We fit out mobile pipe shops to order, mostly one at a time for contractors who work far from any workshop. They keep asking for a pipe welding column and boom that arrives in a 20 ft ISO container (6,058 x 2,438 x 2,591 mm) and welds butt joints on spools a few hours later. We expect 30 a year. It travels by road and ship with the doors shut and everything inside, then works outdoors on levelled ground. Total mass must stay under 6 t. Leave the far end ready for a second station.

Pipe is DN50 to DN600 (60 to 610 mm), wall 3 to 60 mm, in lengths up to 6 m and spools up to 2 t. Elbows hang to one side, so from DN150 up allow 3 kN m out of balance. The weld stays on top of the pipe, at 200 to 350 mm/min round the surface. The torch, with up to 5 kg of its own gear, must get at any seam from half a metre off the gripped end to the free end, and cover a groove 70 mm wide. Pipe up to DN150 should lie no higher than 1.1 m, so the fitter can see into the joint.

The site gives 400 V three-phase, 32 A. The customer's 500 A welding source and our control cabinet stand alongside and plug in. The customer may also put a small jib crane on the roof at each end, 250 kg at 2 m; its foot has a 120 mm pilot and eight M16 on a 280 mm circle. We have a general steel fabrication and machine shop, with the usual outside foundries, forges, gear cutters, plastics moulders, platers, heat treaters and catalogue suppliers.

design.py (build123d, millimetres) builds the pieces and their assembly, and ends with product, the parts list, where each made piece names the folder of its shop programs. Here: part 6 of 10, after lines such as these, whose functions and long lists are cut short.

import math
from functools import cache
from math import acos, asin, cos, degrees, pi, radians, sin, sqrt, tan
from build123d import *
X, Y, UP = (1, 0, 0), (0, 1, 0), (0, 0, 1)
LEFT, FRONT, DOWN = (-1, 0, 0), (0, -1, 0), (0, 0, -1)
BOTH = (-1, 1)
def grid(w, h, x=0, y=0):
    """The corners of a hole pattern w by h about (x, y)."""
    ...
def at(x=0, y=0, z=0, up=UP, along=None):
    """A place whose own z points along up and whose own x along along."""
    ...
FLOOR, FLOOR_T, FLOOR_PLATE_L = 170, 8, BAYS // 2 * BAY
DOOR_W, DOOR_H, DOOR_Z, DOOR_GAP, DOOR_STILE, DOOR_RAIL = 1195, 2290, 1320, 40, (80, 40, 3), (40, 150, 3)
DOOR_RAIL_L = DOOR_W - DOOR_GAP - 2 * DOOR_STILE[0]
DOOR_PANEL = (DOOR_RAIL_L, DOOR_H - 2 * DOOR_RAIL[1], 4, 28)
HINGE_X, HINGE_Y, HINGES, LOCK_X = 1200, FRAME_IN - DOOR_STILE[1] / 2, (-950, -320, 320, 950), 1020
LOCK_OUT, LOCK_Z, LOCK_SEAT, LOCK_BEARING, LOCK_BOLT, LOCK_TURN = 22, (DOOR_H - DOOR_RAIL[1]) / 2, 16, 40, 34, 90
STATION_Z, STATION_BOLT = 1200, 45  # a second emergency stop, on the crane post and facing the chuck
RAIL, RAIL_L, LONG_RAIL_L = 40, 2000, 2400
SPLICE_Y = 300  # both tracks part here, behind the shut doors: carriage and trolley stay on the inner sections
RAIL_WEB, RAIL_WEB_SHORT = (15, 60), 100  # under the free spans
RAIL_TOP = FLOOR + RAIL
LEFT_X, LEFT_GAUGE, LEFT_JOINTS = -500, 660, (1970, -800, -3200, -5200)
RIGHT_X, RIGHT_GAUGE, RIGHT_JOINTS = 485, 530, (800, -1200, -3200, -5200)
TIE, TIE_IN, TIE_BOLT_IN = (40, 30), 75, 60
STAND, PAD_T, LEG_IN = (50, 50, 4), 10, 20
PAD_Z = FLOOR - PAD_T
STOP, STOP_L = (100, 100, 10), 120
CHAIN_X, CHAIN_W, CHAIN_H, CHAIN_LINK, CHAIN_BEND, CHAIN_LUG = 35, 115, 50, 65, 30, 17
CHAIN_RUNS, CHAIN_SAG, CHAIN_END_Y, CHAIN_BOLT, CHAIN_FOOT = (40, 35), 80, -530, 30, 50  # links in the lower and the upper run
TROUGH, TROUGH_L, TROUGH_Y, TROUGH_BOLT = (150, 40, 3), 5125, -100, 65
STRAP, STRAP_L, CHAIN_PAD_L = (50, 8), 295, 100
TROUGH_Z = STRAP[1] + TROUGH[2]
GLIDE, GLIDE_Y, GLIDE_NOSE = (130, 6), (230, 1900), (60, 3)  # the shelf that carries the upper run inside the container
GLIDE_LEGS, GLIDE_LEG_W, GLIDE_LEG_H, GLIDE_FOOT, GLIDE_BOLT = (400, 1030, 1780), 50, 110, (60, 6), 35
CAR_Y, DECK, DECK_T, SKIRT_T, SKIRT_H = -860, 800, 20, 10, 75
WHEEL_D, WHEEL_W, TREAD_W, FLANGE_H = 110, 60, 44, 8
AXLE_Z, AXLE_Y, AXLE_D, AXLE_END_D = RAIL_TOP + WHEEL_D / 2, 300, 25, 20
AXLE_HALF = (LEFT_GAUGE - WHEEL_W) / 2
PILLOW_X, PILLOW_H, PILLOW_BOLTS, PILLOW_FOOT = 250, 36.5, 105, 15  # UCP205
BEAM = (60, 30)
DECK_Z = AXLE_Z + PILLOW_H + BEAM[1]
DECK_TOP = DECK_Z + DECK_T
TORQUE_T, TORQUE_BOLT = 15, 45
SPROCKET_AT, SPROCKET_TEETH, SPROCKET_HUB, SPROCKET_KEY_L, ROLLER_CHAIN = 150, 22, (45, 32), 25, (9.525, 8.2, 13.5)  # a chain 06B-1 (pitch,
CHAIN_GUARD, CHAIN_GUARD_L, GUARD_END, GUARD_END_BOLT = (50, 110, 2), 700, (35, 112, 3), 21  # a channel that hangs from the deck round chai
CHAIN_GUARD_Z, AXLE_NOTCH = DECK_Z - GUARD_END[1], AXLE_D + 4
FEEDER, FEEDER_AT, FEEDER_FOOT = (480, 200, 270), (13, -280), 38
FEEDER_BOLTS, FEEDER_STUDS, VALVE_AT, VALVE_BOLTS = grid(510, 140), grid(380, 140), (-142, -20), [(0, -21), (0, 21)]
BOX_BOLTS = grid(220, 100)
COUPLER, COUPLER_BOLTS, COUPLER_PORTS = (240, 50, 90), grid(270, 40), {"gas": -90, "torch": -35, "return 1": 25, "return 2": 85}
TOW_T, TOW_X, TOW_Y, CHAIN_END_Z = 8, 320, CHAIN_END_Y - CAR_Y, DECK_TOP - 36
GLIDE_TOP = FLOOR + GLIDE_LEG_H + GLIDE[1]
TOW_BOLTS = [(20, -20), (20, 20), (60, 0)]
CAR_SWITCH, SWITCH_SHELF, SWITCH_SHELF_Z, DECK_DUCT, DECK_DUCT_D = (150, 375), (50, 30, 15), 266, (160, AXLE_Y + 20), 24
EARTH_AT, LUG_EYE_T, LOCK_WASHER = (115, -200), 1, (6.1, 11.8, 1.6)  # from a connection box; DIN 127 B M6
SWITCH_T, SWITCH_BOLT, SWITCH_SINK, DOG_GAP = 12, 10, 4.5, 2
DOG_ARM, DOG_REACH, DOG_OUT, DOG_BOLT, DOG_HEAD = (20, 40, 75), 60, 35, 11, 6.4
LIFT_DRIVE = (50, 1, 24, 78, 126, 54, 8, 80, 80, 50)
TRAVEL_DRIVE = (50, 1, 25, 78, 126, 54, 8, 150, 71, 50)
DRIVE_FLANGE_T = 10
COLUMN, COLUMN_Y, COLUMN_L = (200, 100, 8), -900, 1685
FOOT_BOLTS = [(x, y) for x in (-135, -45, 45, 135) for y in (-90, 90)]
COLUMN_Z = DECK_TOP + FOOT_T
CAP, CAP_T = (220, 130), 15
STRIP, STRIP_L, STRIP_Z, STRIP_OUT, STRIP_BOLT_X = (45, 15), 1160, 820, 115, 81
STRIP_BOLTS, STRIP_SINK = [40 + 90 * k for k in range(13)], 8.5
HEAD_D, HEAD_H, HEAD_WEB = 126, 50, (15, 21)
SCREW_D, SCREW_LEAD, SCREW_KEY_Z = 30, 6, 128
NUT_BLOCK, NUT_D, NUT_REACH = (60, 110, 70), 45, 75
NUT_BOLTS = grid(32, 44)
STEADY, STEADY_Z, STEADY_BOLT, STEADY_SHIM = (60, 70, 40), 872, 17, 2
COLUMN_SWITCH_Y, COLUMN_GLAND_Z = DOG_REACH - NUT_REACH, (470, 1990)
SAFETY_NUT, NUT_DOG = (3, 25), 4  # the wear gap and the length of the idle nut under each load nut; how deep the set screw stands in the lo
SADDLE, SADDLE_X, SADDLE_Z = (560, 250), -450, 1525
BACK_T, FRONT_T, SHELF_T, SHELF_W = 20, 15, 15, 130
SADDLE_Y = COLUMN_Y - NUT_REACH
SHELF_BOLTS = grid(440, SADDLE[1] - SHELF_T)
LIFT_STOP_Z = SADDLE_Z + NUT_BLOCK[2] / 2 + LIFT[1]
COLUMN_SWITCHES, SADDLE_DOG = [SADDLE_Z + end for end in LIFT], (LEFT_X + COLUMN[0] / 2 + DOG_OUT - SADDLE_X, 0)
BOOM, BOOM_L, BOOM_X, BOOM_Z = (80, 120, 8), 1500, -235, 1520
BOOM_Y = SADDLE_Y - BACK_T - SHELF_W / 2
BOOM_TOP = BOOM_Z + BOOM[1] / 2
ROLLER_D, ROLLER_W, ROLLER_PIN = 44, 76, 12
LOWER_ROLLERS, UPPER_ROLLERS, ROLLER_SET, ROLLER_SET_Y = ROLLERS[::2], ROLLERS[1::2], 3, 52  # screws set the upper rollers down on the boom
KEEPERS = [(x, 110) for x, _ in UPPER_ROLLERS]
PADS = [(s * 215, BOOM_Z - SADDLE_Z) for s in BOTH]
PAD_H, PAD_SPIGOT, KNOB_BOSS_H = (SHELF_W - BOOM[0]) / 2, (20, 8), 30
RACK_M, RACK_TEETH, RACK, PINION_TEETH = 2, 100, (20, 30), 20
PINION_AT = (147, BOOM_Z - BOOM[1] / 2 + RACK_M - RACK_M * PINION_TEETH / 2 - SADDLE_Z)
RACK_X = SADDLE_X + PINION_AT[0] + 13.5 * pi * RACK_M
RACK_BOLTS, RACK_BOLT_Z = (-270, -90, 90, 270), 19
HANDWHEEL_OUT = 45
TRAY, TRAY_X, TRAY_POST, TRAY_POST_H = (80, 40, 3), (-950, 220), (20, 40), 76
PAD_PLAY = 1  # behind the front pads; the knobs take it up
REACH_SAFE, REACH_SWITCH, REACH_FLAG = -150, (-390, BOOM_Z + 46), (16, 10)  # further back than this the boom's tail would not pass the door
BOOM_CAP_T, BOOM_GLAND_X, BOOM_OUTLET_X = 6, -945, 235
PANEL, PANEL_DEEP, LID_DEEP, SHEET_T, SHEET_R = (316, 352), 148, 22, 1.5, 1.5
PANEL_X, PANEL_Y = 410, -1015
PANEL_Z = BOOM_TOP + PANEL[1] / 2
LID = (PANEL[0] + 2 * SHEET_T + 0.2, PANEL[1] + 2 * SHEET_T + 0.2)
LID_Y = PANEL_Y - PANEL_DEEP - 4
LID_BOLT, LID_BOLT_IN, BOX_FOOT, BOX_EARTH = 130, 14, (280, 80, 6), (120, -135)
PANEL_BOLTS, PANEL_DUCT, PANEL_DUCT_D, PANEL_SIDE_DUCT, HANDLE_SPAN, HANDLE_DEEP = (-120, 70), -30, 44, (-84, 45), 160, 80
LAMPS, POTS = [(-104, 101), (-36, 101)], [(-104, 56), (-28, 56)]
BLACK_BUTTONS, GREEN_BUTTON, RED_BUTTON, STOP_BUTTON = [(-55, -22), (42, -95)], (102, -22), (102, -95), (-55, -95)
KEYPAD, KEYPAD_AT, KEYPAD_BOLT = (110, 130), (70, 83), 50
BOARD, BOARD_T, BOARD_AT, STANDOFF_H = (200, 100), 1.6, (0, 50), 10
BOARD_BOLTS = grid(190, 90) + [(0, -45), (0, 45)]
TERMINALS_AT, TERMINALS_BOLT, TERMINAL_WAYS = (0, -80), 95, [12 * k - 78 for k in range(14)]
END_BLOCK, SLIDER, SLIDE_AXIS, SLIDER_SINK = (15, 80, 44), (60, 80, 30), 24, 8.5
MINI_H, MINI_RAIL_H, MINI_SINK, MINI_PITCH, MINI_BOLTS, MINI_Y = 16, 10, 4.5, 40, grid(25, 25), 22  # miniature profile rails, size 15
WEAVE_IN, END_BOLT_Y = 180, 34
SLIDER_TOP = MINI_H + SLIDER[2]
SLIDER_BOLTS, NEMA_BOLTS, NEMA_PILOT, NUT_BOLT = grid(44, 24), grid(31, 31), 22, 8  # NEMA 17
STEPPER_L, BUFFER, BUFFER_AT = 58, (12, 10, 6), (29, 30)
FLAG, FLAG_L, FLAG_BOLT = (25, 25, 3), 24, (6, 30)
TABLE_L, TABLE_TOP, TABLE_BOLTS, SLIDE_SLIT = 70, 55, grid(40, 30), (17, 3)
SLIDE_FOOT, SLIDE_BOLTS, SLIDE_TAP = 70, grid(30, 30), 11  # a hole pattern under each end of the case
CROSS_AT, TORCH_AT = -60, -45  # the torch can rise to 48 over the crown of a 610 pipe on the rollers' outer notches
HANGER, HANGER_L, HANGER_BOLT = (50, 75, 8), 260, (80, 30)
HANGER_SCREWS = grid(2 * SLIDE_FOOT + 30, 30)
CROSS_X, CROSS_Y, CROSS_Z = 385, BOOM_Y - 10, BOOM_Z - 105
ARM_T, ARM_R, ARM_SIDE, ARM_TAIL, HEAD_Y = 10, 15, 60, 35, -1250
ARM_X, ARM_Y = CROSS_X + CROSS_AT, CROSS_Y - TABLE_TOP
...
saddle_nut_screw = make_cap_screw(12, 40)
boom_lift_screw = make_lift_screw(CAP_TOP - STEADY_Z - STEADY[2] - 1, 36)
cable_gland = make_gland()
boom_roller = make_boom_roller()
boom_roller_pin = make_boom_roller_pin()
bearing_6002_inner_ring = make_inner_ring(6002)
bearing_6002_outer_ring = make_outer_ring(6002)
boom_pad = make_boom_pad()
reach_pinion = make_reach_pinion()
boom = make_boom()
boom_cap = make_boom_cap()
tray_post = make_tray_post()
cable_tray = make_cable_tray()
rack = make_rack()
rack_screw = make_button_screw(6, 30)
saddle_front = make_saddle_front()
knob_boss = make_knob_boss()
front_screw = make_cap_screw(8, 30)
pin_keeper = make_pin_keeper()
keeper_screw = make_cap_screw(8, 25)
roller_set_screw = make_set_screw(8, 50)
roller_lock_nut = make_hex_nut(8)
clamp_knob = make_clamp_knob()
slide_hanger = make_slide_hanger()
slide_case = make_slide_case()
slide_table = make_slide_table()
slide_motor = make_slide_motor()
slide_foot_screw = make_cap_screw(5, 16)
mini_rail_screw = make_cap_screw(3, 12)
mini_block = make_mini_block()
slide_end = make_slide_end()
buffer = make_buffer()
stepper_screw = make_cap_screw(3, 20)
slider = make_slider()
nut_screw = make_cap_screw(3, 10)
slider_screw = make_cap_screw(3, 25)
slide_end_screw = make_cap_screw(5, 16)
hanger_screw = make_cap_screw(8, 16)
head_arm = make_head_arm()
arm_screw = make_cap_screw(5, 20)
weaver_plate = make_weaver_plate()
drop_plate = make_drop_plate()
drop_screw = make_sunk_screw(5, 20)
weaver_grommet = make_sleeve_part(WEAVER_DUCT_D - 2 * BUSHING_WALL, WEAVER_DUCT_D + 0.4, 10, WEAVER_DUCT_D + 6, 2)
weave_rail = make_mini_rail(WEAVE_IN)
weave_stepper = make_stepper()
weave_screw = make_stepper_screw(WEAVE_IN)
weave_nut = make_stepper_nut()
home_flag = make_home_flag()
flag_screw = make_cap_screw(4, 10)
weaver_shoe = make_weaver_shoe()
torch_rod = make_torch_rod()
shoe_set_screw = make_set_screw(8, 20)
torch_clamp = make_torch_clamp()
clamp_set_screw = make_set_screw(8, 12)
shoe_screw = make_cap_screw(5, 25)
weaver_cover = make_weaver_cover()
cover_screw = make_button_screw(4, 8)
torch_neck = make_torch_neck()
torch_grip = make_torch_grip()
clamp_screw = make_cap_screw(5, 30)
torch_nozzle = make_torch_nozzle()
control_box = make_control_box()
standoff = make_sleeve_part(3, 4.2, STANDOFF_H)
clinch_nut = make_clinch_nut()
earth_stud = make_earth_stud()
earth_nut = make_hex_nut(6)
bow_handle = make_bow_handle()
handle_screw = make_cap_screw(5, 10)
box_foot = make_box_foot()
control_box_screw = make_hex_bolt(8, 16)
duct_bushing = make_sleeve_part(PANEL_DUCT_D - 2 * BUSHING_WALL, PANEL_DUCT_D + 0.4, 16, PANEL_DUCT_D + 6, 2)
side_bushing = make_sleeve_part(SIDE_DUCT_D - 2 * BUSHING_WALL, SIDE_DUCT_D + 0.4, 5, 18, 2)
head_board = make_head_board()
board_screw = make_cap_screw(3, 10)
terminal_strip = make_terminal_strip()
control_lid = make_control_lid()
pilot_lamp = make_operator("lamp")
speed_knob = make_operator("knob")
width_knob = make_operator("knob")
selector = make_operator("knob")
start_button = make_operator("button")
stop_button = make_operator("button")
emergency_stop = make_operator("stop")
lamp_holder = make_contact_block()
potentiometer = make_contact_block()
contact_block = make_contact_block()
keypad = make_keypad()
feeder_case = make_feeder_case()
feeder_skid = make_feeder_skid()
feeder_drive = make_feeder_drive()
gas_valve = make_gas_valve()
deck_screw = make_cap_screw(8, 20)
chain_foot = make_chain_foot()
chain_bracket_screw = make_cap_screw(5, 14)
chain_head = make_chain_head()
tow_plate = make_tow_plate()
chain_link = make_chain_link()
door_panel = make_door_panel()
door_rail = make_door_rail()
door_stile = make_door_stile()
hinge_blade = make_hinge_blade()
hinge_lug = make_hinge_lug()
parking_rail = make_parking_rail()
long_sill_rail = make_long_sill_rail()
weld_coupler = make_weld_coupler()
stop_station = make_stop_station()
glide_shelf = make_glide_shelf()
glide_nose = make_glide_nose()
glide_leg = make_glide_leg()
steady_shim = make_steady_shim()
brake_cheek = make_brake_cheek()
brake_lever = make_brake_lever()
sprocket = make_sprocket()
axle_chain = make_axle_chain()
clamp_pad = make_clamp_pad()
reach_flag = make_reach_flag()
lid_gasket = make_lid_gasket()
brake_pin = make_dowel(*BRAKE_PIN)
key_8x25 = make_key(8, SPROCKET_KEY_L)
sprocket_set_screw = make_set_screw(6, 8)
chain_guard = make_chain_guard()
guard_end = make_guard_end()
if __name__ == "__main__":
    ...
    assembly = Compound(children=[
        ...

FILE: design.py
        *[at(RIGHT_X + s * (RIGHT_GAUGE / 2 - LEG_IN), RIGHT_JOINTS[3]) * stand_leg for s in BOTH],  # Stand leg
        *[at(RIGHT_X + s * RIGHT_GAUGE / 2, RIGHT_JOINTS[3], PAD_Z, UP, (s, 0, 0)) * stand_pad for s in BOTH],  # Stand pad
        *[at(RIGHT_X + s * RIGHT_GAUGE / 2, SPLICE_Y, FLOOR) * parking_rail for s in BOTH],  # Parking rail
        *[at(RIGHT_X + s * RIGHT_GAUGE / 2, RIGHT_JOINTS[1], FLOOR) * long_sill_rail for s in BOTH],  # Long sill rail

        *[at(RIGHT_X, y, FLOOR + TIE[1] / 2) * narrow_tie for y in (RIGHT_JOINTS[0] - TIE_IN, (RIGHT_JOINTS[0] + RIGHT_JOINTS[1]) / 2, RIGHT_JOINTS[1] + TIE_IN)],  # Narrow tie
        *[at(RIGHT_X + (s * RIGHT_GAUGE + RAIL - RAIL_WEB[0]) / 2, RIGHT_JOINTS[1], FLOOR) * short_rail_web for s in BOTH],  # Short rail web
        *[at(RIGHT_X + s * RIGHT_GAUGE / 2, RIGHT_JOINTS[2], FLOOR) * rail_piece for s in BOTH],  # Rail
        *[at(RIGHT_X, y, FLOOR + TIE[1] / 2) * narrow_tie for y in (RIGHT_JOINTS[1] - TIE_IN, (RIGHT_JOINTS[1] + RIGHT_JOINTS[2]) / 2, RIGHT_JOINTS[2] + TIE_IN)],  # Narrow tie
        *[at(RIGHT_X + (s * RIGHT_GAUGE + RAIL - RAIL_WEB[0]) / 2, RIGHT_JOINTS[2], FLOOR) * rail_web_piece for s in BOTH],  # Rail web
        *[at(RIGHT_X + s * RIGHT_GAUGE / 2, RIGHT_JOINTS[3], FLOOR) * rail_piece for s in BOTH],  # Rail
        *[at(RIGHT_X, y, FLOOR + TIE[1] / 2) * narrow_tie for y in (RIGHT_JOINTS[2] - TIE_IN, (RIGHT_JOINTS[2] + RIGHT_JOINTS[3]) / 2, RIGHT_JOINTS[3] + TIE_IN)],  # Narrow tie
        *[at(RIGHT_X, SPLICE_Y + s * TIE_IN, FLOOR + TIE[1] / 2) * narrow_tie for s in BOTH],  # Narrow tie
        *[at(RIGHT_X + (s * RIGHT_GAUGE + RAIL - RAIL_WEB[0]) / 2, RIGHT_JOINTS[3], FLOOR) * rail_web_piece for s in BOTH],  # Rail web
        *[at(RIGHT_X + s * (RIGHT_GAUGE / 2 - TIE_BOLT_IN), y + k * TIE_IN, FLOOR + TIE[1]) * track_bolt for s in BOTH for y in RIGHT_JOINTS[1:] for k in BOTH if y + k * TIE_IN > RIGHT_JOINTS[-1]],  # Track bolt
        *[at(x, y, FLOOR + TIE[1]) * track_floor_bolt for x, y in floor_ties(RIGHT_X, RIGHT_GAUGE, RIGHT_JOINTS)],  # Track floor bolt
        *[at(RIGHT_X + s * (RIGHT_GAUGE - TIE_BOLT_IN) / 2, RIGHT_JOINTS[3], FLOOR, UP, LEFT) * end_stop for s in BOTH],  # End stop
        *[at(RIGHT_X + s * (RIGHT_GAUGE / 2 - k), RIGHT_JOINTS[3] - TIE_IN, FLOOR + STOP[2]) * stop_bolt for s in BOTH for k in (0, TIE_BOLT_IN)],  # Stop bolt
        *[p * at(0, 0, FLOOR + TIE[1]) * dog_nut for p in TRACK_DOGS],  # Dog nut
        *[p * at(0, 0, SWITCH_SHELF_Z - SWITCH_T - DOG_GAP - DOG_HEAD) * track_dog_bolt for p in TRACK_DOGS],  # Track dog bolt
        at(CHAIN_X, TROUGH_Y, STRAP[1], UP, FRONT) * trough,  # Trough-1
        at(CHAIN_X, CHAIN[0].position.Y + CHAIN_FOOT) * chain_pad,  # Chain pad-1
        *[at(CHAIN_X + s * TROUGH_BOLT, y, TROUGH_Z) * trough_screw for y in LEFT_JOINTS[1:] for s in BOTH],  # Trough screw
        TRUCK * at(0, 0, TROLLEY_Z) * trolley_deck,  # Trolley deck-1
        *[TRUCK * at(s * RIGHT_GAUGE / 2 + k * (FORK_IN + FORK_T / 2) - FORK_T / 2, 0, TROLLEY_Z, X) * wheel_fork for s in BOTH for k in BOTH],  # Wheel fork
        *[TRUCK * at(0, s * (TROLLEY[1] / 2 - SKIRT_T), TROLLEY_Z, (0, s, 0), (-s, 0, 0)) * trolley_end for s in BOTH],  # Trolley end
        *[TRUCK * at(s * (TROLLEY[0] / 2 - SKIRT_T), 0, TROLLEY_Z, (s, 0, 0), (0, s, 0)) * trolley_side for s in BOTH],  # Trolley side
        TRUCK * at(0, 0, TROLLEY_TOP) * Rot(0, 0, JACK_KEY_TURN) * jack_sleeve,  # Jack sleeve-1
        *[TRUCK * Rot(0, 0, a) * at(SLEEVE_D / 2, 6, TROLLEY_TOP, FRONT) * sleeve_gusset for a in (0, 90, 180, 270)],  # Sleeve gusset
        *[p * at(0, 0, TROLLEY_TOP - RAIL_TOP) * brake_boss for p in BRAKES],  # Brake boss
        *[p * at(0, 0, s * (LEVER_T / 2 + CHEEK_PLAY + CHEEK_T / 2) - CHEEK_T / 2) * brake_cheek for p in CALIPERS for s in BOTH],  # Brake cheek
        *[p * at(0, 0, -LEVER_T / 2) * brake_lever for p in CALIPERS],  # Brake lever
        *[p * at(x, y, -BRAKE_PIN[1] / 2) * brake_pin for p in CALIPERS for x, y in (LEVER_PIVOT, LEVER_STOP)],  # Brake pin
        RUNNERS[0] * trolley_wheel,  # Trolley wheel-1
        RUNNERS[0] * wheel_pin,  # Wheel pin-1
        *[RUNNERS[0] * p * bearing_6204_inner_ring for p in bearing_places(6204, WHEEL_W)],  # Bearing 6204 inner ring
        *[RUNNERS[0] * p * bearing_6204_outer_ring for p in bearing_places(6204, WHEEL_W)],  # Bearing 6204 outer ring
        RUNNERS[1] * trolley_wheel,  # Trolley wheel-2
        RUNNERS[1] * wheel_pin,  # Wheel pin-2
        *[RUNNERS[1] * p * bearing_6204_inner_ring for p in bearing_places(6204, WHEEL_W)],  # Bearing 6204 inner ring
        *[RUNNERS[1] * p * bearing_6204_outer_ring for p in bearing_places(6204, WHEEL_W)],  # Bearing 6204 outer ring
        RUNNERS[2] * trolley_wheel,  # Trolley wheel-3
        RUNNERS[2] * wheel_pin,  # Wheel pin-3
        *[RUNNERS[2] * p * bearing_6204_inner_ring for p in bearing_places(6204, WHEEL_W)],  # Bearing 6204 inner ring
        *[RUNNERS[2] * p * bearing_6204_outer_ring for p in bearing_places(6204, WHEEL_W)],  # Bearing 6204 outer ring
        RUNNERS[3] * trolley_wheel,  # Trolley wheel-4
        RUNNERS[3] * wheel_pin,  # Wheel pin-4
        *[RUNNERS[3] * p * bearing_6204_inner_ring for p in bearing_places(6204, WHEEL_W)],  # Bearing 6204 inner ring
        *[RUNNERS[3] * p * bearing_6204_outer_ring for p in bearing_places(6204, WHEEL_W)],  # Bearing 6204 outer ring
        *[p * at(0, 0, s * (FORK_IN + FORK_T), (0, 0, s)) * wheel_nut for p in RUNNERS for s in BOTH],  # Wheel nut
        BRAKES[0] * brake_screw,  # Brake screw-1
        BRAKES[0] * at(0, 0, BRAKE_L) * handwheel,  # Handwheel-1
        BRAKES[0] * at(0, 0, BRAKE_L) * at(WHEEL_FLAT + 7.99, 0, 8, X) * handwheel_set_screw,  # Handwheel set screw-1
        BRAKES[1] * brake_screw,  # Brake screw-2
        BRAKES[1] * at(0, 0, BRAKE_L) * handwheel,  # Handwheel-2
        BRAKES[1] * at(0, 0, BRAKE_L) * at(WHEEL_FLAT + 7.99, 0, 8, X) * handwheel_set_screw,  # Handwheel set screw-2
        TRUCK * at(0, 0, JACK_NUT_Z - JACK_THRUST_H) * jack_thrust_housing_washer,  # Jack thrust housing washer-1
        TRUCK * at(0, 0, JACK_NUT_Z - JACK_THRUST_H) * jack_thrust_balls,  # Jack thrust balls-1
        TRUCK * at(0, 0, JACK_NUT_Z - JACK_THRUST_H) * jack_thrust_shaft_washer,  # Jack thrust shaft washer-1
        TRUCK * at(0, 0, JACK_NUT_Z, UP, Y) * jack_nut,  # Jack nut-1
        *[TRUCK * at(0, s * JACK_NUT_D / 2, JACK_NUT_Z + JACK_BAR_Z, (0, s, 0)) * jack_bar for s in BOTH],  # Jack bar
        TRUCK * at(0, 0, JACK_Z) * Rot(0, 0, JACK_KEY_TURN) * jack_screw,  # Jack screw-1
        TRUCK * Rot(0, 0, JACK_KEY_TURN) * at(JACK_D / 2 + 34.5, 0, JACK_KEY_Z, X) * jack_key,  # Jack key-1
        TRUCK * Rot(0, 0, JACK_KEY_TURN) * at(SLEEVE_D / 2, 0, JACK_KEY_Z, X) * jack_key_nut,  # Jack key nut-1
        TRUCK * at(0, 0, CRADLE_Z) * cradle_floor,  # Cradle floor-1
        TRUCK * at(0, 0, CRADLE_Z - CRADLE_BOSS_H) * cradle_boss,  # Cradle boss-1
        *[TRUCK * at(0, s * (CRADLE[1] / 2 - CRADLE_T), CRADLE_Z, (0, s, 0), (-s, 0, 0)) * cradle_side for s in BOTH],  # Cradle side
        *[TRUCK * at(s * (CRADLE[0] / 2 - CRADLE_T), 0, CRADLE_Z + CRADLE_T, (s, 0, 0), (0, s, 0)) * cradle_end for s in BOTH],  # Cradle end
        TRUCK * at(0, 0, CRADLE_Z + CRADLE_T) * cradle_screw,  # Cradle screw-1
        SUPPORTS[0] * pipe_roller,  # Pipe roller-1
        SUPPORTS[0] * pipe_roller_pin,  # Pipe roller pin-1
        *[SUPPORTS[0] * p * bearing_6205_inner_ring for p in bearing_places(6205, SUPPORT_W)],  # Bearing 6205 inner ring
        *[SUPPORTS[0] * p * bearing_6205_outer_ring for p in bearing_places(6205, SUPPORT_W)],  # Bearing 6205 outer ring
        SUPPORTS[1] * pipe_roller,  # Pipe roller-2
        SUPPORTS[1] * pipe_roller_pin,  # Pipe roller pin-2
        *[p * at(0, 0, s * (SUPPORT_CLIP + 0.05), (0, 0, s)) * pipe_roller_circlip for p in SUPPORTS for s in BOTH],  # Pipe roller circlip
        *[SUPPORTS[1] * p * bearing_6205_inner_ring for p in bearing_places(6205, SUPPORT_W)],  # Bearing 6205 inner ring
        *[SUPPORTS[1] * p * bearing_6205_outer_ring for p in bearing_places(6205, SUPPORT_W)],  # Bearing 6205 outer ring
        CAR * at(0, 0, DECK_Z) * deck,  # Deck-1
        *[CAR * at(s * PILLOW_X, 0, DECK_Z - BEAM[1]) * axle_beam for s in BOTH],  # Axle beam
        *[CAR * at(0, s * (DECK / 2 - SKIRT_T), DECK_Z, (0, s, 0), (-s, 0, 0)) * end_skirt for s in BOTH],  # End skirt
        *[CAR * at(s * (DECK / 2 - SKIRT_T), 0, DECK_Z, (s, 0, 0), (0, s, 0)) * side_skirt for s in BOTH],  # Side skirt
        *[p * at(0, 0, -SWITCH_SHELF[2]) * switch_shelf for p in CAR_SWITCHES],  # Switch shelf
        *[p * limit_switch for p in CAR_SWITCHES],  # Limit switch
        *[p * at(k * SWITCH_BOLT, 0, SWITCH_T - SWITCH_SINK) * switch_screw for p in CAR_SWITCHES for k in BOTH],  # Switch screw
        CAR * at(*DECK_DUCT, DECK_TOP, DOWN) * deck_grommet,  # Deck grommet-1
        REAR_AXLE * axle,  # Axle-1
        REAR_AXLE * key_place(AXLE_D, 8, 0) * key_8x63,  # Key 8x63-2
        REAR_AXLE * travel_gearbox,  # Travel gearbox-1
        REAR_AXLE * travel_worm_wheel,  # Travel worm wheel-1
        REAR_AXLE * worm_place(TRAVEL_DRIVE) * travel_worm,  # Travel worm-1
        REAR_AXLE * motor_place(TRAVEL_DRIVE) * travel_motor,  # Travel motor-1
        REAR_AXLE * motor_place(TRAVEL_DRIVE) * travel_motor_cowl,  # Travel motor cowl-1
        REAR_AXLE * motor_place(TRAVEL_DRIVE) * travel_rotor,  # Travel rotor-1
        REAR_AXLE * at(0, 0, -TRAVEL_DRIVE[3] - TORQUE_T) * torque_plate,  # Torque plate-1
        *[REAR_AXLE * at(x, y, DRIVE_FLANGE_T - TRAVEL_DRIVE[3]) * travel_drive_screw for x, y in drive_bolts(TRAVEL_DRIVE)],  # Travel drive screw
        *[REAR_AXLE * at(0, 0, s * PILLOW_X, (0, 0, s), (s, 0, 0)) * pillow_block for s in BOTH],  # Pillow block
        *[REAR_AXLE * at(0, 0, s * PILLOW_X, (0, 0, s), (s, 0, 0)) * pillow_insert for s in BOTH],  # Pillow insert
        *[REAR_AXLE * at(0, -AXLE_D / 2 - 5.99, s * (PILLOW_X + 18), FRONT) * grub_screw for s in BOTH],  # Grub screw
        *[REAR_AXLE * key_place(AXLE_END_D, 6, s * LEFT_GAUGE / 2) * key_6x40 for s in BOTH],  # Key 6x40
        *[REAR_AXLE * at(0, 0, s * LEFT_GAUGE / 2, (0, 0, s)) * carriage_wheel for s in BOTH],  # Carriage wheel
        *[REAR_AXLE * at(0, 0, s * (AXLE_HALF + WHEEL_W + 0.15), (0, 0, s)) * circlip for s in BOTH],  # Circlip
        FRONT_AXLE * axle,  # Axle-2
        *[FRONT_AXLE * at(0, 0, s * PILLOW_X, (0, 0, s), (s, 0, 0)) * pillow_block for s in BOTH],  # Pillow block
        *[FRONT_AXLE * at(0, 0, s * PILLOW_X, (0, 0, s), (s, 0, 0)) * pillow_insert for s in BOTH],  # Pillow insert
        *[FRONT_AXLE * at(0, -AXLE_D / 2 - 5.99, s * (PILLOW_X + 18), FRONT) * grub_screw for s in BOTH],  # Grub screw
        *[FRONT_AXLE * key_place(AXLE_END_D, 6, s * LEFT_GAUGE / 2) * key_6x40 for s in BOTH],  # Key 6x40
        *[FRONT_AXLE * at(0, 0, s * LEFT_GAUGE / 2, (0, 0, s)) * carriage_wheel for s in BOTH],  # Carriage wheel
        *[FRONT_AXLE * at(0, 0, s * (AXLE_HALF + WHEEL_W + 0.15), (0, 0, s)) * circlip for s in BOTH],  # Circlip
        *[CAR * at(x, y + k * PILLOW_BOLTS / 2, DECK_Z - BEAM[1] - PILLOW_FOOT, DOWN) * pillow_bolt for x, y in grid(2 * PILLOW_X, 2 * AXLE_Y) for k in BOTH],  # Pillow bolt
        *[CAR * at(TRAVEL_DRIVE[3] + TORQUE_T / 2, AXLE_Y + s * TORQUE_BOLT, DECK_TOP) * torque_plate_screw for s in BOTH],  # Torque plate screw
        *[p * key_place(AXLE_D, 8, SPROCKET_AT) * key_8x25 for p in (REAR_AXLE, FRONT_AXLE)],  # Key 8x25
        *[p * at(0, 0, SPROCKET_AT) * sprocket for p in (REAR_AXLE, FRONT_AXLE)],  # Sprocket
        *[p * at(0, -AXLE_D / 2 - 7.98, SPROCKET_AT + SPROCKET_HUB[1] / 4, FRONT) * sprocket_set_screw for p in (REAR_AXLE, FRONT_AXLE)],  # Sprocket set screw
        REAR_AXLE * at(AXLE_Y, 0, SPROCKET_AT - SPROCKET_HUB[1] / 2) * axle_chain,  # Axle chain-1
        at(LEFT_X - SPROCKET_AT, CAR_Y, CHAIN_GUARD_Z, UP, Y) * chain_guard,  # Chain guard-1
        *[p * guard_end for p in GUARD_ENDS],  # Guard end
        *[p * at(0, GUARD_END_BOLT, GUARD_END[2]) * guard_screw for p in GUARD_ENDS],  # Guard screw
        at(LEFT_X, COLUMN_Y, COLUMN_Z) * column,  # Column-1
        at(LEFT_X, COLUMN_Y, DECK_TOP) * column_foot,  # Column foot-1
        at(LEFT_X, COLUMN_Y + COLUMN[1] / 2 - COLUMN[2], LIFT_STOP_Z) * lift_stop,  # Lift stop-2
        COLUMN_HEAD * at(0, 0, -CAP_T) * column_cap,  # Column cap-1
        *[at(LEFT_X + x, COLUMN_Y + y, COLUMN_Z) * column_bolt for x, y in FOOT_BOLTS],  # Column bolt
        *[at(LEFT_X + s * STRIP_BOLT_X, COLUMN_Y - COLUMN[1] / 2, STRIP_Z + STRIP_L / 2, FRONT, (-s, 0, 0)) * guide_strip for s in BOTH],  # Guide strip
        *[at(LEFT_X + s * STRIP_BOLT_X, COLUMN_Y - COLUMN[1] / 2 - STRIP[1] + STRIP_SINK, STRIP_Z + z, FRONT) * strip_screw for s in BOTH for z in STRIP_BOLTS],  # Strip screw
        at(LEFT_X, COLUMN_Y, STEADY_Z) * screw_steady,  # Screw steady-1
        at(LEFT_X, COLUMN_Y + COLUMN[1] / 2 - COLUMN[2], STEADY_Z + STEADY[2] / 2, FRONT) * steady_shim,  # Steady shim-1
        at(LEFT_X, COLUMN_Y, STEADY_Z + 10) * steady_bush,  # Steady bush-1
        *[at(LEFT_X + s * STEADY_BOLT, COLUMN_Y + COLUMN[1] / 2, STEADY_Z + STEADY[2] / 2, Y) * steady_screw for s in BOTH],  # Steady screw
        COLUMN_NUT * nut_block,  # Nut block-2
        COLUMN_NUT * boom_lift_nut,  # Boom lift nut-1
        COLUMN_NUT * at(0, NUT_D / 2 - NUT_DOG + 16, NUT_BLOCK[2] / 2, Y) * nut_set_screw,  # Nut set screw-2
        BACK * saddle_back,  # Saddle back-1
        *[p * guide_stud for p in GUIDE_ROLLERS],  # Guide stud
        *[p * guide_roller for p in GUIDE_ROLLERS],  # Guide roller
        *[at(SADDLE_X, BOOM_Y, SADDLE_Z + s * (SADDLE[1] - SHELF_T) / 2 - SHELF_T / 2) * saddle_shelf for s in BOTH],  # Saddle shelf
        *[BACK * at(x, y, 0, DOWN) * shelf_screw for x, y in SHELF_BOLTS],  # Shelf screw
        BACK * at(*PINION_AT, BACK_T, DOWN) * pinion_bush,  # Pinion bush-1
        *[BACK * at(x + LEFT_X - SADDLE_X, y, BACK_T) * saddle_nut_screw for x, y in NUT_BOLTS],  # Saddle nut screw
        COLUMN_HEAD * boom_lift_screw,  # Boom lift screw-1
        COLUMN_HEAD * bearing_head,  # Bearing head-2
        COLUMN_HEAD * bearing_6205_inner_ring,  # Bearing 6205 inner ring-6
        COLUMN_HEAD * bearing_6205_outer_ring,  # Bearing 6205 outer ring-6
        COLUMN_HEAD * at(0, 0, HEAD_WEB[1]) * lift_thrust_housing_washer,  # Lift thrust housing washer-2
        COLUMN_HEAD * at(0, 0, HEAD_WEB[1]) * lift_thrust_balls,  # Lift thrust balls-2
        COLUMN_HEAD * at(0, 0, HEAD_WEB[1]) * lift_thrust_shaft_washer,  # Lift thrust shaft washer-2
        COLUMN_HEAD * at(0, 0, HEAD_WEB[1] + LIFT_THRUST_H) * lock_nut,  # Lock nut-2
        COLUMN_HEAD * key_place(24, 8, SCREW_KEY_Z) * key_8x63,  # Key 8x63-3
        COLUMN_HEAD * ON_HEAD * lift_gearbox,  # Lift gearbox-2
        COLUMN_HEAD * ON_HEAD * lift_worm_wheel,  # Lift worm wheel-2
        COLUMN_HEAD * ON_HEAD * worm_place(LIFT_DRIVE) * lift_worm,  # Lift worm-2
        COLUMN_HEAD * ON_HEAD * motor_place(LIFT_DRIVE) * lift_motor,  # Lift motor-2
        COLUMN_HEAD * ON_HEAD * motor_place(LIFT_DRIVE) * lift_motor_cowl,  # Lift motor cowl-2
        COLUMN_HEAD * ON_HEAD * motor_place(LIFT_DRIVE) * lift_rotor,  # Lift rotor-2
        *[COLUMN_HEAD * at(x, y, HEAD_H + DRIVE_FLANGE_T) * lift_drive_screw for x, y in drive_bolts(LIFT_DRIVE)],  # Lift drive screw
        SADDLE_ARM * dog_arm,  # Dog arm-2
        SADDLE_ARM * at(SWITCH_T + DOG_GAP + DOG_HEAD - DOG_OUT, 0, DOG_REACH, LEFT) * dog_bolt,  # Dog bolt-2
        SADDLE_ARM * at(DOG_ARM[0] / 2, 0, DOG_REACH, X) * dog_nut,  # Dog nut-4
        *[SADDLE_ARM * at(0, s * DOG_BOLT, -BACK_T, DOWN) * dog_arm_screw for s in BOTH],  # Dog arm screw
        *[at(LEFT_X + COLUMN[0] / 2, COLUMN_Y + COLUMN_SWITCH_Y, z, X, UP) * limit_switch for z in COLUMN_SWITCHES],  # Limit switch
        *[at(LEFT_X + COLUMN[0] / 2, COLUMN_Y + COLUMN_SWITCH_Y, z, X, UP) * at(k * SWITCH_BOLT, 0, SWITCH_T - SWITCH_SINK) * switch_screw for z in COLUMN_SWITCHES for k in BOTH],  # Switch screw
        *[p * cable_gland for p in (at(LEFT_X - COLUMN[0] / 2, COLUMN_Y + 15, COLUMN_GLAND_Z[1], LEFT), at(LEFT_X - 60, COLUMN_Y + COLUMN[1] / 2, COLUMN_GLAND_Z[0], Y))],  # Cable gland
        BOOM_ROLLERS[0] * boom_roller,  # Boom roller-1
        BOOM_ROLLERS[0] * boom_roller_pin,  # Boom roller pin-1
        *[BOOM_ROLLERS[0] * p * bearing_6002_inner_ring for p in bearing_places(6002, ROLLER_W)],  # Bearing 6002 inner ring
        *[BOOM_ROLLERS[0] * p * bearing_6002_outer_ring for p in bearing_places(6002, ROLLER_W)],  # Bearing 6002 outer ring
        BOOM_ROLLERS[1] * boom_roller,  # Boom roller-2
        BOOM_ROLLERS[1] * boom_roller_pin,  # Boom roller pin-2
        *[BOOM_ROLLERS[1] * p * bearing_6002_inner_ring for p in bearing_places(6002, ROLLER_W)],  # Bearing 6002 inner ring
        *[BOOM_ROLLERS[1] * p * bearing_6002_outer_ring for p in bearing_places(6002, ROLLER_W)],  # Bearing 6002 outer ring
        BOOM_ROLLERS[2] * boom_roller,  # Boom roller-3
        BOOM_ROLLERS[2] * boom_roller_pin,  # Boom roller pin-3
        *[BOOM_ROLLERS[2] * p * bearing_6002_inner_ring for p in bearing_places(6002, ROLLER_W)],  # Bearing 6002 inner ring
        *[BOOM_ROLLERS[2] * p * bearing_6002_outer_ring for p in bearing_places(6002, ROLLER_W)],  # Bearing 6002 outer ring
        BOOM_ROLLERS[3] * boom_roller,  # Boom roller-4
        BOOM_ROLLERS[3] * boom_roller_pin,  # Boom roller pin-4
        *[BOOM_ROLLERS[3] * p * bearing_6002_inner_ring for p in bearing_places(6002, ROLLER_W)],  # Bearing 6002 inner ring
        *[BOOM_ROLLERS[3] * p * bearing_6002_outer_ring for p in bearing_places(6002, ROLLER_W)],  # Bearing 6002 outer ring
        *[BACK * at(x, y, BACK_T) * boom_pad for x, y in PADS],  # Boom pad
        PINION * reach_pinion,  # Reach pinion-1
        at(BOOM_X, BOOM_Y, BOOM_Z) * boom,  # Boom-1
        *[at(BOOM_X + s * BOOM_L / 2, BOOM_Y, BOOM_Z, (s, 0, 0)) * boom_cap for s in BOTH],  # Boom cap
        *[at(x + s * TRAY_POST[0] / 2, BOOM_Y, BOOM_TOP) * tray_post for x, s in zip(TRAY_X, (1, -1))],  # Tray post
        at(TRAY_X[0], BOOM_Y, BOOM_TOP + TRAY_POST_H) * cable_tray,  # Cable tray-1
        at(RACK_X, BOOM_Y + BOOM[0] / 2, BOOM_Z - BOOM[1] / 2) * rack,  # Rack-1
        *[at(RACK_X + x, BOOM_Y + BOOM[0] / 2 + RACK[0], BOOM_Z - BOOM[1] / 2 + RACK_BOLT_Z, Y) * rack_screw for x in RACK_BOLTS],  # Rack screw
        *[at(x, BOOM_Y, BOOM_Z - BOOM[1] / 2, DOWN) * cable_gland for x in (BOOM_GLAND_X, BOOM_OUTLET_X)],  # Cable gland
        FACING * saddle_front,  # Saddle front-1
        *[FACING * at(x, y, FRONT_T) * knob_boss for x, y in PADS],  # Knob boss
        FACING * at(*PINION_AT) * pinion_bush,  # Pinion bush-2
        *[FACING * at(x, y, -PAD_PLAY, DOWN) * clamp_pad for x, y in PADS],  # Clamp pad
        *[FACING * at(x, y, FRONT_T) * front_screw for x, y in SHELF_BOLTS],  # Front screw
        *[FACING * at(x, y, FRONT_T) * pin_keeper for x, y in KEEPERS],  # Pin keeper
        *[FACING * at(x, y, FRONT_T + 15) * keeper_screw for x, y in KEEPERS],  # Keeper screw
        *[at(SADDLE_X + x, BOOM_Y + s * ROLLER_SET_Y, SADDLE_Z + z + BEARINGS[6002][0] / 2 + 49.99) * roller_set_screw for x, z in UPPER_ROLLERS for s in BOTH],  # Roller set screw
        *[at(SADDLE_X + x, BOOM_Y + s * ROLLER_SET_Y, SADDLE_Z + SADDLE[1] / 2) * roller_lock_nut for x, _ in UPPER_ROLLERS for s in BOTH],  # Roller lock nut
        *[FACING * at(x, y, PAD_SPIGOT[1] - PAD_PLAY + 40) * clamp_knob for x, y in PADS],  # Clamp knob
        PINION * at(0, 0, SHELF_W + FRONT_T + HANDWHEEL_OUT) * handwheel,  # Handwheel-3
        PINION * at(0, 0, SHELF_W + FRONT_T + HANDWHEEL_OUT) * at(WHEEL_FLAT + 7.99, 0, 8, X) * handwheel_set_screw,  # Handwheel set screw-3
        at(CROSS_X, CROSS_Y, BOOM_Z - BOOM[1] / 2, DOWN, LEFT) * slide_hanger,  # Slide hanger-1
        *[p * slide_case for p in (CROSS, UPRIGHT)],  # Slide case
        *[p * slide_motor for p in SLIDE_MOTORS],  # Slide motor
        *[p * at(x) * slide_table for p, x in ((CROSS, CROSS_AT), (UPRIGHT, TORCH_AT))],  # Slide table
        *[CROSS * at(x, y, -HANGER[2], DOWN) * slide_foot_screw for x, y in HANGER_SCREWS],  # Slide foot screw
        *[at(CROSS_X + s * HANGER_BOLT[0], CROSS_Y + HANGER_BOLT[1], BOOM_Z - BOOM[1] / 2 - HANGER[2], DOWN) * hanger_screw for s in BOTH],  # Hanger screw
        at(UPRIGHT_X, ARM_Y, CROSS_Z, FRONT) * head_arm,  # Head arm-1
        *[CROSS * at(CROSS_AT + x, y, TABLE_TOP + ARM_T) * arm_screw for x, y in TABLE_BOLTS],  # Arm screw
        *[UPRIGHT * at(SLIDE_FOOT + x, y, -ARM_T, DOWN) * arm_screw for x, y in SLIDE_BOLTS],  # Arm screw
        WEAVE * at(0, 0, -BASE_T) * weaver_plate,  # Weaver plate-1
        at(DROP_X - BASE_T / 2, HEAD_Y, UPRIGHT_Z + TORCH_AT, X) * drop_plate,  # Drop plate-1
        *[at(DROP_X, y, WEAVER_TOP - BASE_T, DOWN) * drop_screw for y in DROP_BOLTS],  # Drop screw
        WEAVE * at(*HOME_AT) * limit_switch,  # Limit switch-7
        *[WEAVE * at(*HOME_AT) * at(k * SWITCH_BOLT, 0, SWITCH_T - SWITCH_SINK) * switch_screw for k in BOTH],  # Switch screw
        WEAVE * at(*WEAVER_DUCT, -BASE_T) * weaver_grommet,  # Weaver grommet-1
        *[WEAVE * at(0, s * MINI_Y) * weave_rail for s in BOTH],  # Weave rail

        *[WEAVE * at(x, y, MINI_RAIL_H - MINI_SINK) * mini_rail_screw for x, y in mini_bolts(WEAVE_IN)],  # Mini rail screw
        *[WEAVE * at(0, s * MINI_Y) * mini_block for s in BOTH],  # Mini block
        WEAVE * at(WEAVE_IN / 2) * slide_end,  # Slide end-1
        WEAVE * at(WEAVE_IN / 2) * at(0, *BUFFER_AT, LEFT) * buffer,  # Buffer-1
        WEAVE * at(WEAVE_IN / 2 + END_BLOCK[0], 0, SLIDE_AXIS, X, DOWN) * weave_stepper,  # Weave stepper-1
        WEAVE * at(WEAVE_IN / 2 + END_BLOCK[0], 0, SLIDE_AXIS, X, DOWN) * weave_screw,  # Weave screw-1
        *[WEAVE * at(WEAVE_IN / 2 + END_BLOCK[0], 0, SLIDE_AXIS, X, DOWN) * at(x, y, -END_BLOCK[0], DOWN) * stepper_screw for x, y in NEMA_BOLTS],  # Stepper screw
        WEAVE * at(0) * slider,  # Slider-1
        WEAVE * at(0 - SLIDER[0] / 2, 0, SLIDE_AXIS, X, UP) * weave_nut,  # Weave nut-1
        *[WEAVE * at(0 - SLIDER[0] / 2, 0, SLIDE_AXIS, X, UP) * at(0, s * NUT_BOLT, -3.5, DOWN) * nut_screw for s in BOTH],  # Nut screw
        *[WEAVE * at(0 + x, y + s * MINI_Y, SLIDER_TOP - SLIDER_SINK) * slider_screw for x, y in MINI_BOLTS for s in BOTH],  # Slider screw
        WEAVE * at(-WEAVE_IN / 2, 0, 0, UP, LEFT) * slide_end,  # Slide end-2
        WEAVE * at(-WEAVE_IN / 2, 0, 0, UP, LEFT) * at(0, *BUFFER_AT, LEFT) * buffer,  # Buffer-2
        *[WEAVE * at(x, y, -BASE_T, DOWN) * slide_end_screw for x, y in end_bolts(WEAVE_IN)],  # Slide end screw
        WEAVE * at(0, SLIDER[1] / 2, SWITCH_T + DOG_GAP) * home_flag,  # Home flag-1
        *[WEAVE * at(s * FLAG_BOLT[0], SLIDER[1] / 2 + FLAG[2], FLAG_BOLT[1], Y) * flag_screw for s in BOTH],  # Flag screw
        BOOM_SWITCH * limit_switch,  # Limit switch-8
        *[BOOM_SWITCH * at(k * SWITCH_BOLT, 0, SWITCH_T - SWITCH_SINK) * switch_screw for k in BOTH],  # Switch screw
        at(REACH_SWITCH[0] + REACH_SAFE, SADDLE_Y - BACK_T, REACH_SWITCH[1], FRONT) * reach_flag,  # Reach flag-1
        WEAVE * at(0, 0, SLIDER_TOP) * weaver_shoe,  # Weaver shoe-1
        at(WEAVER_X + SHOE[1] / 2, WEAVER_Y, TORCH_Z, X) * torch_rod,  # Torch rod-1
        WEAVE * at(-ROD_SEAT / 2 - 19.96, 0, SLIDER_TOP + SHOE[2] / 2, LEFT) * shoe_set_screw,  # Shoe set screw-1
        TORCH * at(0, 0, -CLAMP_T / 2, UP, LEFT) * torch_clamp,  # Torch clamp-1
        TORCH * at(-CLAMP_SET, -ROD_SEAT / 2 - 11.96, 0, FRONT) * clamp_set_screw,  # Clamp set screw-1
        *[WEAVE * at(x, y, SLIDER_TOP + SHOE[2] - SHOE_SINK) * shoe_screw for x, y in SLIDER_BOLTS],  # Shoe screw
        at(WEAVER_X, WEAVER_Y + WEAVER_OFF, WEAVER_TOP - WEAVER_DEEP, UP, Y) * weaver_cover,  # Weaver cover-1
        *[at(WEAVER_X + s * (WEAVER[1] / 2 + SHEET_T + 0.1), WEAVER_Y + WEAVER_OFF + k * COVER_BOLT + 20, WEAVER_TOP - BASE_T / 2, (s, 0, 0)) * cover_screw for s in BOTH for k in BOTH],  # Cover screw
        *[UPRIGHT * at(TORCH_AT + x, y, TABLE_TOP + BASE_T) * arm_screw for x, y in TABLE_BOLTS],  # Arm screw
        TORCH * torch_neck,  # Torch neck-1
        TORCH * grip_place() * torch_grip,  # Torch grip-1
        TORCH * at(CLAMP_BOLT, -CLAMP_W / 2, 0, FRONT) * clamp_screw,  # Clamp screw-1
        TORCH * torch_nozzle,  # Torch nozzle-1
        BOX * control_box,  # Control box-1
        *[BOX * at(x, y) * standoff for x, y in [(u + BOARD_AT[0], v + BOARD_AT[1]) for u, v in BOARD_BOLTS] + [(TERMINALS_AT[0] + s * TERMINALS_BOLT, TERMINALS_AT[1]) for s in BOTH]],  # Standoff
        *[BOX * at(x, y, PANEL_Y - LID_Y - LID_BOLT_IN, out) * Rot(180, 0, 0) * clinch_nut for x, y, out in lid_bolts(PANEL[0] - 2 * SHEET_T, PANEL[1] - 2 * SHEET_T)],  # Clinch nut
        BOX_STUD * earth_stud,  # Earth stud-1
        BOX_STUD * at(0, 0, SHEET_T) * earth_terminal,  # Earth terminal-2
        BOX_STUD * at(0, 0, SHEET_T) * at(0, 0, LUG_EYE_T) * earth_lock_washer,  # Earth lock washer-2
        BOX_STUD * at(0, 0, SHEET_T + LUG_EYE_T + LOCK_WASHER[2]) * earth_nut,  # Earth nut-1
        BOX * at(PANEL[0] / 2, 0, HANDLE_DEEP, X) * bow_handle,  # Bow handle-1
        *[BOX * at(PANEL[0] / 2 - SHEET_T, s * HANDLE_SPAN / 2, HANDLE_DEEP, LEFT) * handle_screw for s in BOTH],  # Handle screw
        at(PANEL_X, BOOM_Y, BOOM_TOP + SHEET_T) * box_foot,  # Box foot-1
        *[at(PANEL_X + x, BOOM_Y, BOOM_TOP + SHEET_T + BOX_FOOT[2]) * control_box_screw for x in PANEL_BOLTS],  # Control box screw
        at(PANEL_X + PANEL_DUCT, BOOM_Y, BOOM_TOP + SHEET_T + BOX_FOOT[2], DOWN) * duct_bushing,  # Duct bushing-1
        BOX * at(-PANEL[0] / 2, *PANEL_SIDE_DUCT, X) * side_bushing,  # Side bushing-1
        BOX * at(*BOARD_AT, STANDOFF_H) * head_board,  # Head board-1
        *[BOX * at(BOARD_AT[0] + x, BOARD_AT[1] + y, STANDOFF_H + BOARD_T) * board_screw for x, y in BOARD_BOLTS],  # Board screw
        BOX * at(*TERMINALS_AT, STANDOFF_H) * terminal_strip,  # Terminal strip-1
        *[BOX * at(TERMINALS_AT[0] + s * TERMINALS_BOLT, TERMINALS_AT[1], STANDOFF_H + 3) * board_screw for s in BOTH],  # Board screw
        at(PANEL_X, LID_Y, PANEL_Z, Y, LEFT) * control_lid,  # Control lid-1
        LID_FACE * at(0, 0, -SHEET_T, DOWN) * lid_gasket,  # Lid gasket-1
        LID_STUD * earth_stud,  # Earth stud-2
        LID_STUD * at(0, 0, SHEET_T) * earth_terminal,  # Earth terminal-3
        LID_STUD * at(0, 0, SHEET_T) * at(0, 0, LUG_EYE_T) * earth_lock_washer,  # Earth lock washer-3
        LID_STUD * at(0, 0, SHEET_T + LUG_EYE_T + LOCK_WASHER[2]) * earth_nut,  # Earth nut-2
        *[LID_FACE * at(x, y) * pilot_lamp for x, y in LAMPS],  # Pilot lamp
        *[LID_FACE * at(x, y) * speed_knob for x, y in POTS[:1]],  # Speed knob
        *[LID_FACE * at(x, y) * width_knob for x, y in POTS[1:]],  # Width knob
        *[LID_FACE * at(x, y) * selector for x, y in BLACK_BUTTONS],  # Selector
        *[LID_FACE * at(x, y) * start_button for x, y in [GREEN_BUTTON]],  # Start button
        *[LID_FACE * at(x, y) * stop_button for x, y in [RED_BUTTON]],  # Stop button
        *[LID_FACE * at(x, y) * emergency_stop for x, y in [STOP_BUTTON]],  # Emergency stop
        *[LID_FACE * at(x, y) * lamp_holder for x, y in LAMPS],  # Lamp holder
        *[LID_FACE * at(x, y) * potentiometer for x, y in POTS],  # Potentiometer
        *[LID_FACE * at(x, y) * contact_block for x, y in BLACK_BUTTONS + [GREEN_BUTTON, RED_BUTTON, STOP_BUTTON]],  # Contact block
        LID_FACE * at(*KEYPAD_AT) * keypad,  # Keypad-1
        *[LID_FACE * at(KEYPAD_AT[0], KEYPAD_AT[1] + s * KEYPAD_BOLT, -SHEET_T, DOWN) * cover_screw for s in BOTH],  # Cover screw
        *[LID_FACE * at(x, y, -LID_BOLT_IN, out) * cover_screw for x, y, out in lid_bolts(*LID)],  # Cover screw
        FEEDER_PLACE * feeder_case,  # Feeder case-1
        FEEDER_PLACE * feeder_skid,  # Feeder skid-1
        FEEDER_PLACE * feeder_drive,  # Feeder drive-1
        FEEDER_PLACE * at(*VALVE_AT, FEEDER_FOOT + FEEDER[2]) * gas_valve,  # Gas valve-1
        *[FEEDER_PLACE * at(VALVE_AT[0] + x, VALVE_AT[1] + y, FEEDER_FOOT + FEEDER[2] + 4) * cover_screw for x, y in VALVE_BOLTS],  # Cover screw
        *[FEEDER_PLACE * at(x, y, 5) * deck_screw for x, y in FEEDER_BOLTS],  # Deck screw
        CAR_BOX * terminal_box,  # Terminal box-1
        *[CAR_BOX * at(x, y, 4) * box_screw for x, y in BOX_BOLTS],  # Box screw
        WELD_BOX * weld_coupler,  # Weld coupler-1
        *[WELD_BOX * at(x, y, 4) * box_screw for x, y in COUPLER_BOLTS],  # Box screw
        STATION * stop_station,  # Stop station-1
        STATION * at(0, 0, 52) * emergency_stop,  # Emergency stop-2
        *[STATION * at(0, s * STATION_BOLT, 4) * handle_screw for s in BOTH],  # Handle screw
        at(CHAIN_X, 0, GLIDE_TOP - GLIDE[1]) * glide_shelf,  # Glide shelf-1
        at(CHAIN_X, GLIDE_Y[0] - sqrt(GLIDE[1] * (GLIDE_NOSE[0] - GLIDE[1])), GLIDE_TOP - GLIDE_NOSE[0] / 2, X) * glide_nose,  # Glide nose-1
        *[at(CHAIN_X, y, FLOOR) * glide_leg for y in GLIDE_LEGS],  # Glide leg
        *[at(CHAIN_X, y + GLIDE_BOLT, FLOOR + GLIDE_FOOT[1]) * box_screw for y in GLIDE_LEGS],  # Box screw
        DECK_EARTH * earth_terminal,  # Earth terminal-4
        DECK_EARTH * at(0, 0, LUG_EYE_T) * earth_lock_washer,  # Earth lock washer-4
        DECK_EARTH * at(0, 0, LUG_EYE_T + LOCK_WASHER[2]) * earth_screw,  # Earth screw-2
        CHAIN[0] * chain_foot,  # Chain foot-1
        *[CHAIN[0] * at(-CHAIN_FOOT, CHAIN_H / 2 - 5, s * CHAIN_BOLT, FRONT) * chain_bracket_screw for s in BOTH],  # Chain bracket screw
        at(CHAIN_X, CHAIN_END_Y, CHAIN_END_Z, X) * chain_head,  # Chain head-1
        CAR * at(TOW_X, TOW_Y, DECK_TOP) * tow_plate,  # Tow plate-1
        *[CAR * at(TOW_X + x, TOW_Y + y, DECK_TOP + TOW_T) * deck_screw for x, y in TOW_BOLTS],  # Deck screw
        *[at(CHAIN_X + s * CHAIN_BOLT, CHAIN_END_Y, DECK_TOP + TOW_T) * chain_bracket_screw for s in BOTH],  # Chain bracket screw
        *[p * chain_link for p in CHAIN],  # Chain link
        LEAVES[0] * at(DOOR_GAP + DOOR_STILE[0], DOOR_PANEL[3] / 2, -DOOR_PANEL[1] / 2, FRONT) * door_panel,  # Door panel-1
        *[LEAVES[0] * at((DOOR_GAP + DOOR_W) / 2, 0, s * LOCK_Z) * door_rail for s in BOTH],  # Door rail
        *[LEAVES[0] * at((DOOR_GAP + DOOR_W) / 2 + s * (DOOR_RAIL_L + DOOR_STILE[0]) / 2, 0, 0, UP, (s, 0, 0)) * door_stile for s in BOTH],  # Door stile
        *[LEAVES[0] * at(0, 0, z) * hinge_blade for z in HINGES],  # Hinge blade
        *[HINGE_LINES[0] * at(0, 0, z) * hinge_lug for z in HINGES],  # Hinge lug
        LEAVES[1] * at(DOOR_GAP + DOOR_STILE[0], DOOR_PANEL[3] / 2, -DOOR_PANEL[1] / 2, FRONT) * door_panel,  # Door panel-2
        *[LEAVES[1] * at((DOOR_GAP + DOOR_W) / 2, 0, s * LOCK_Z) * door_rail for s in BOTH],  # Door rail
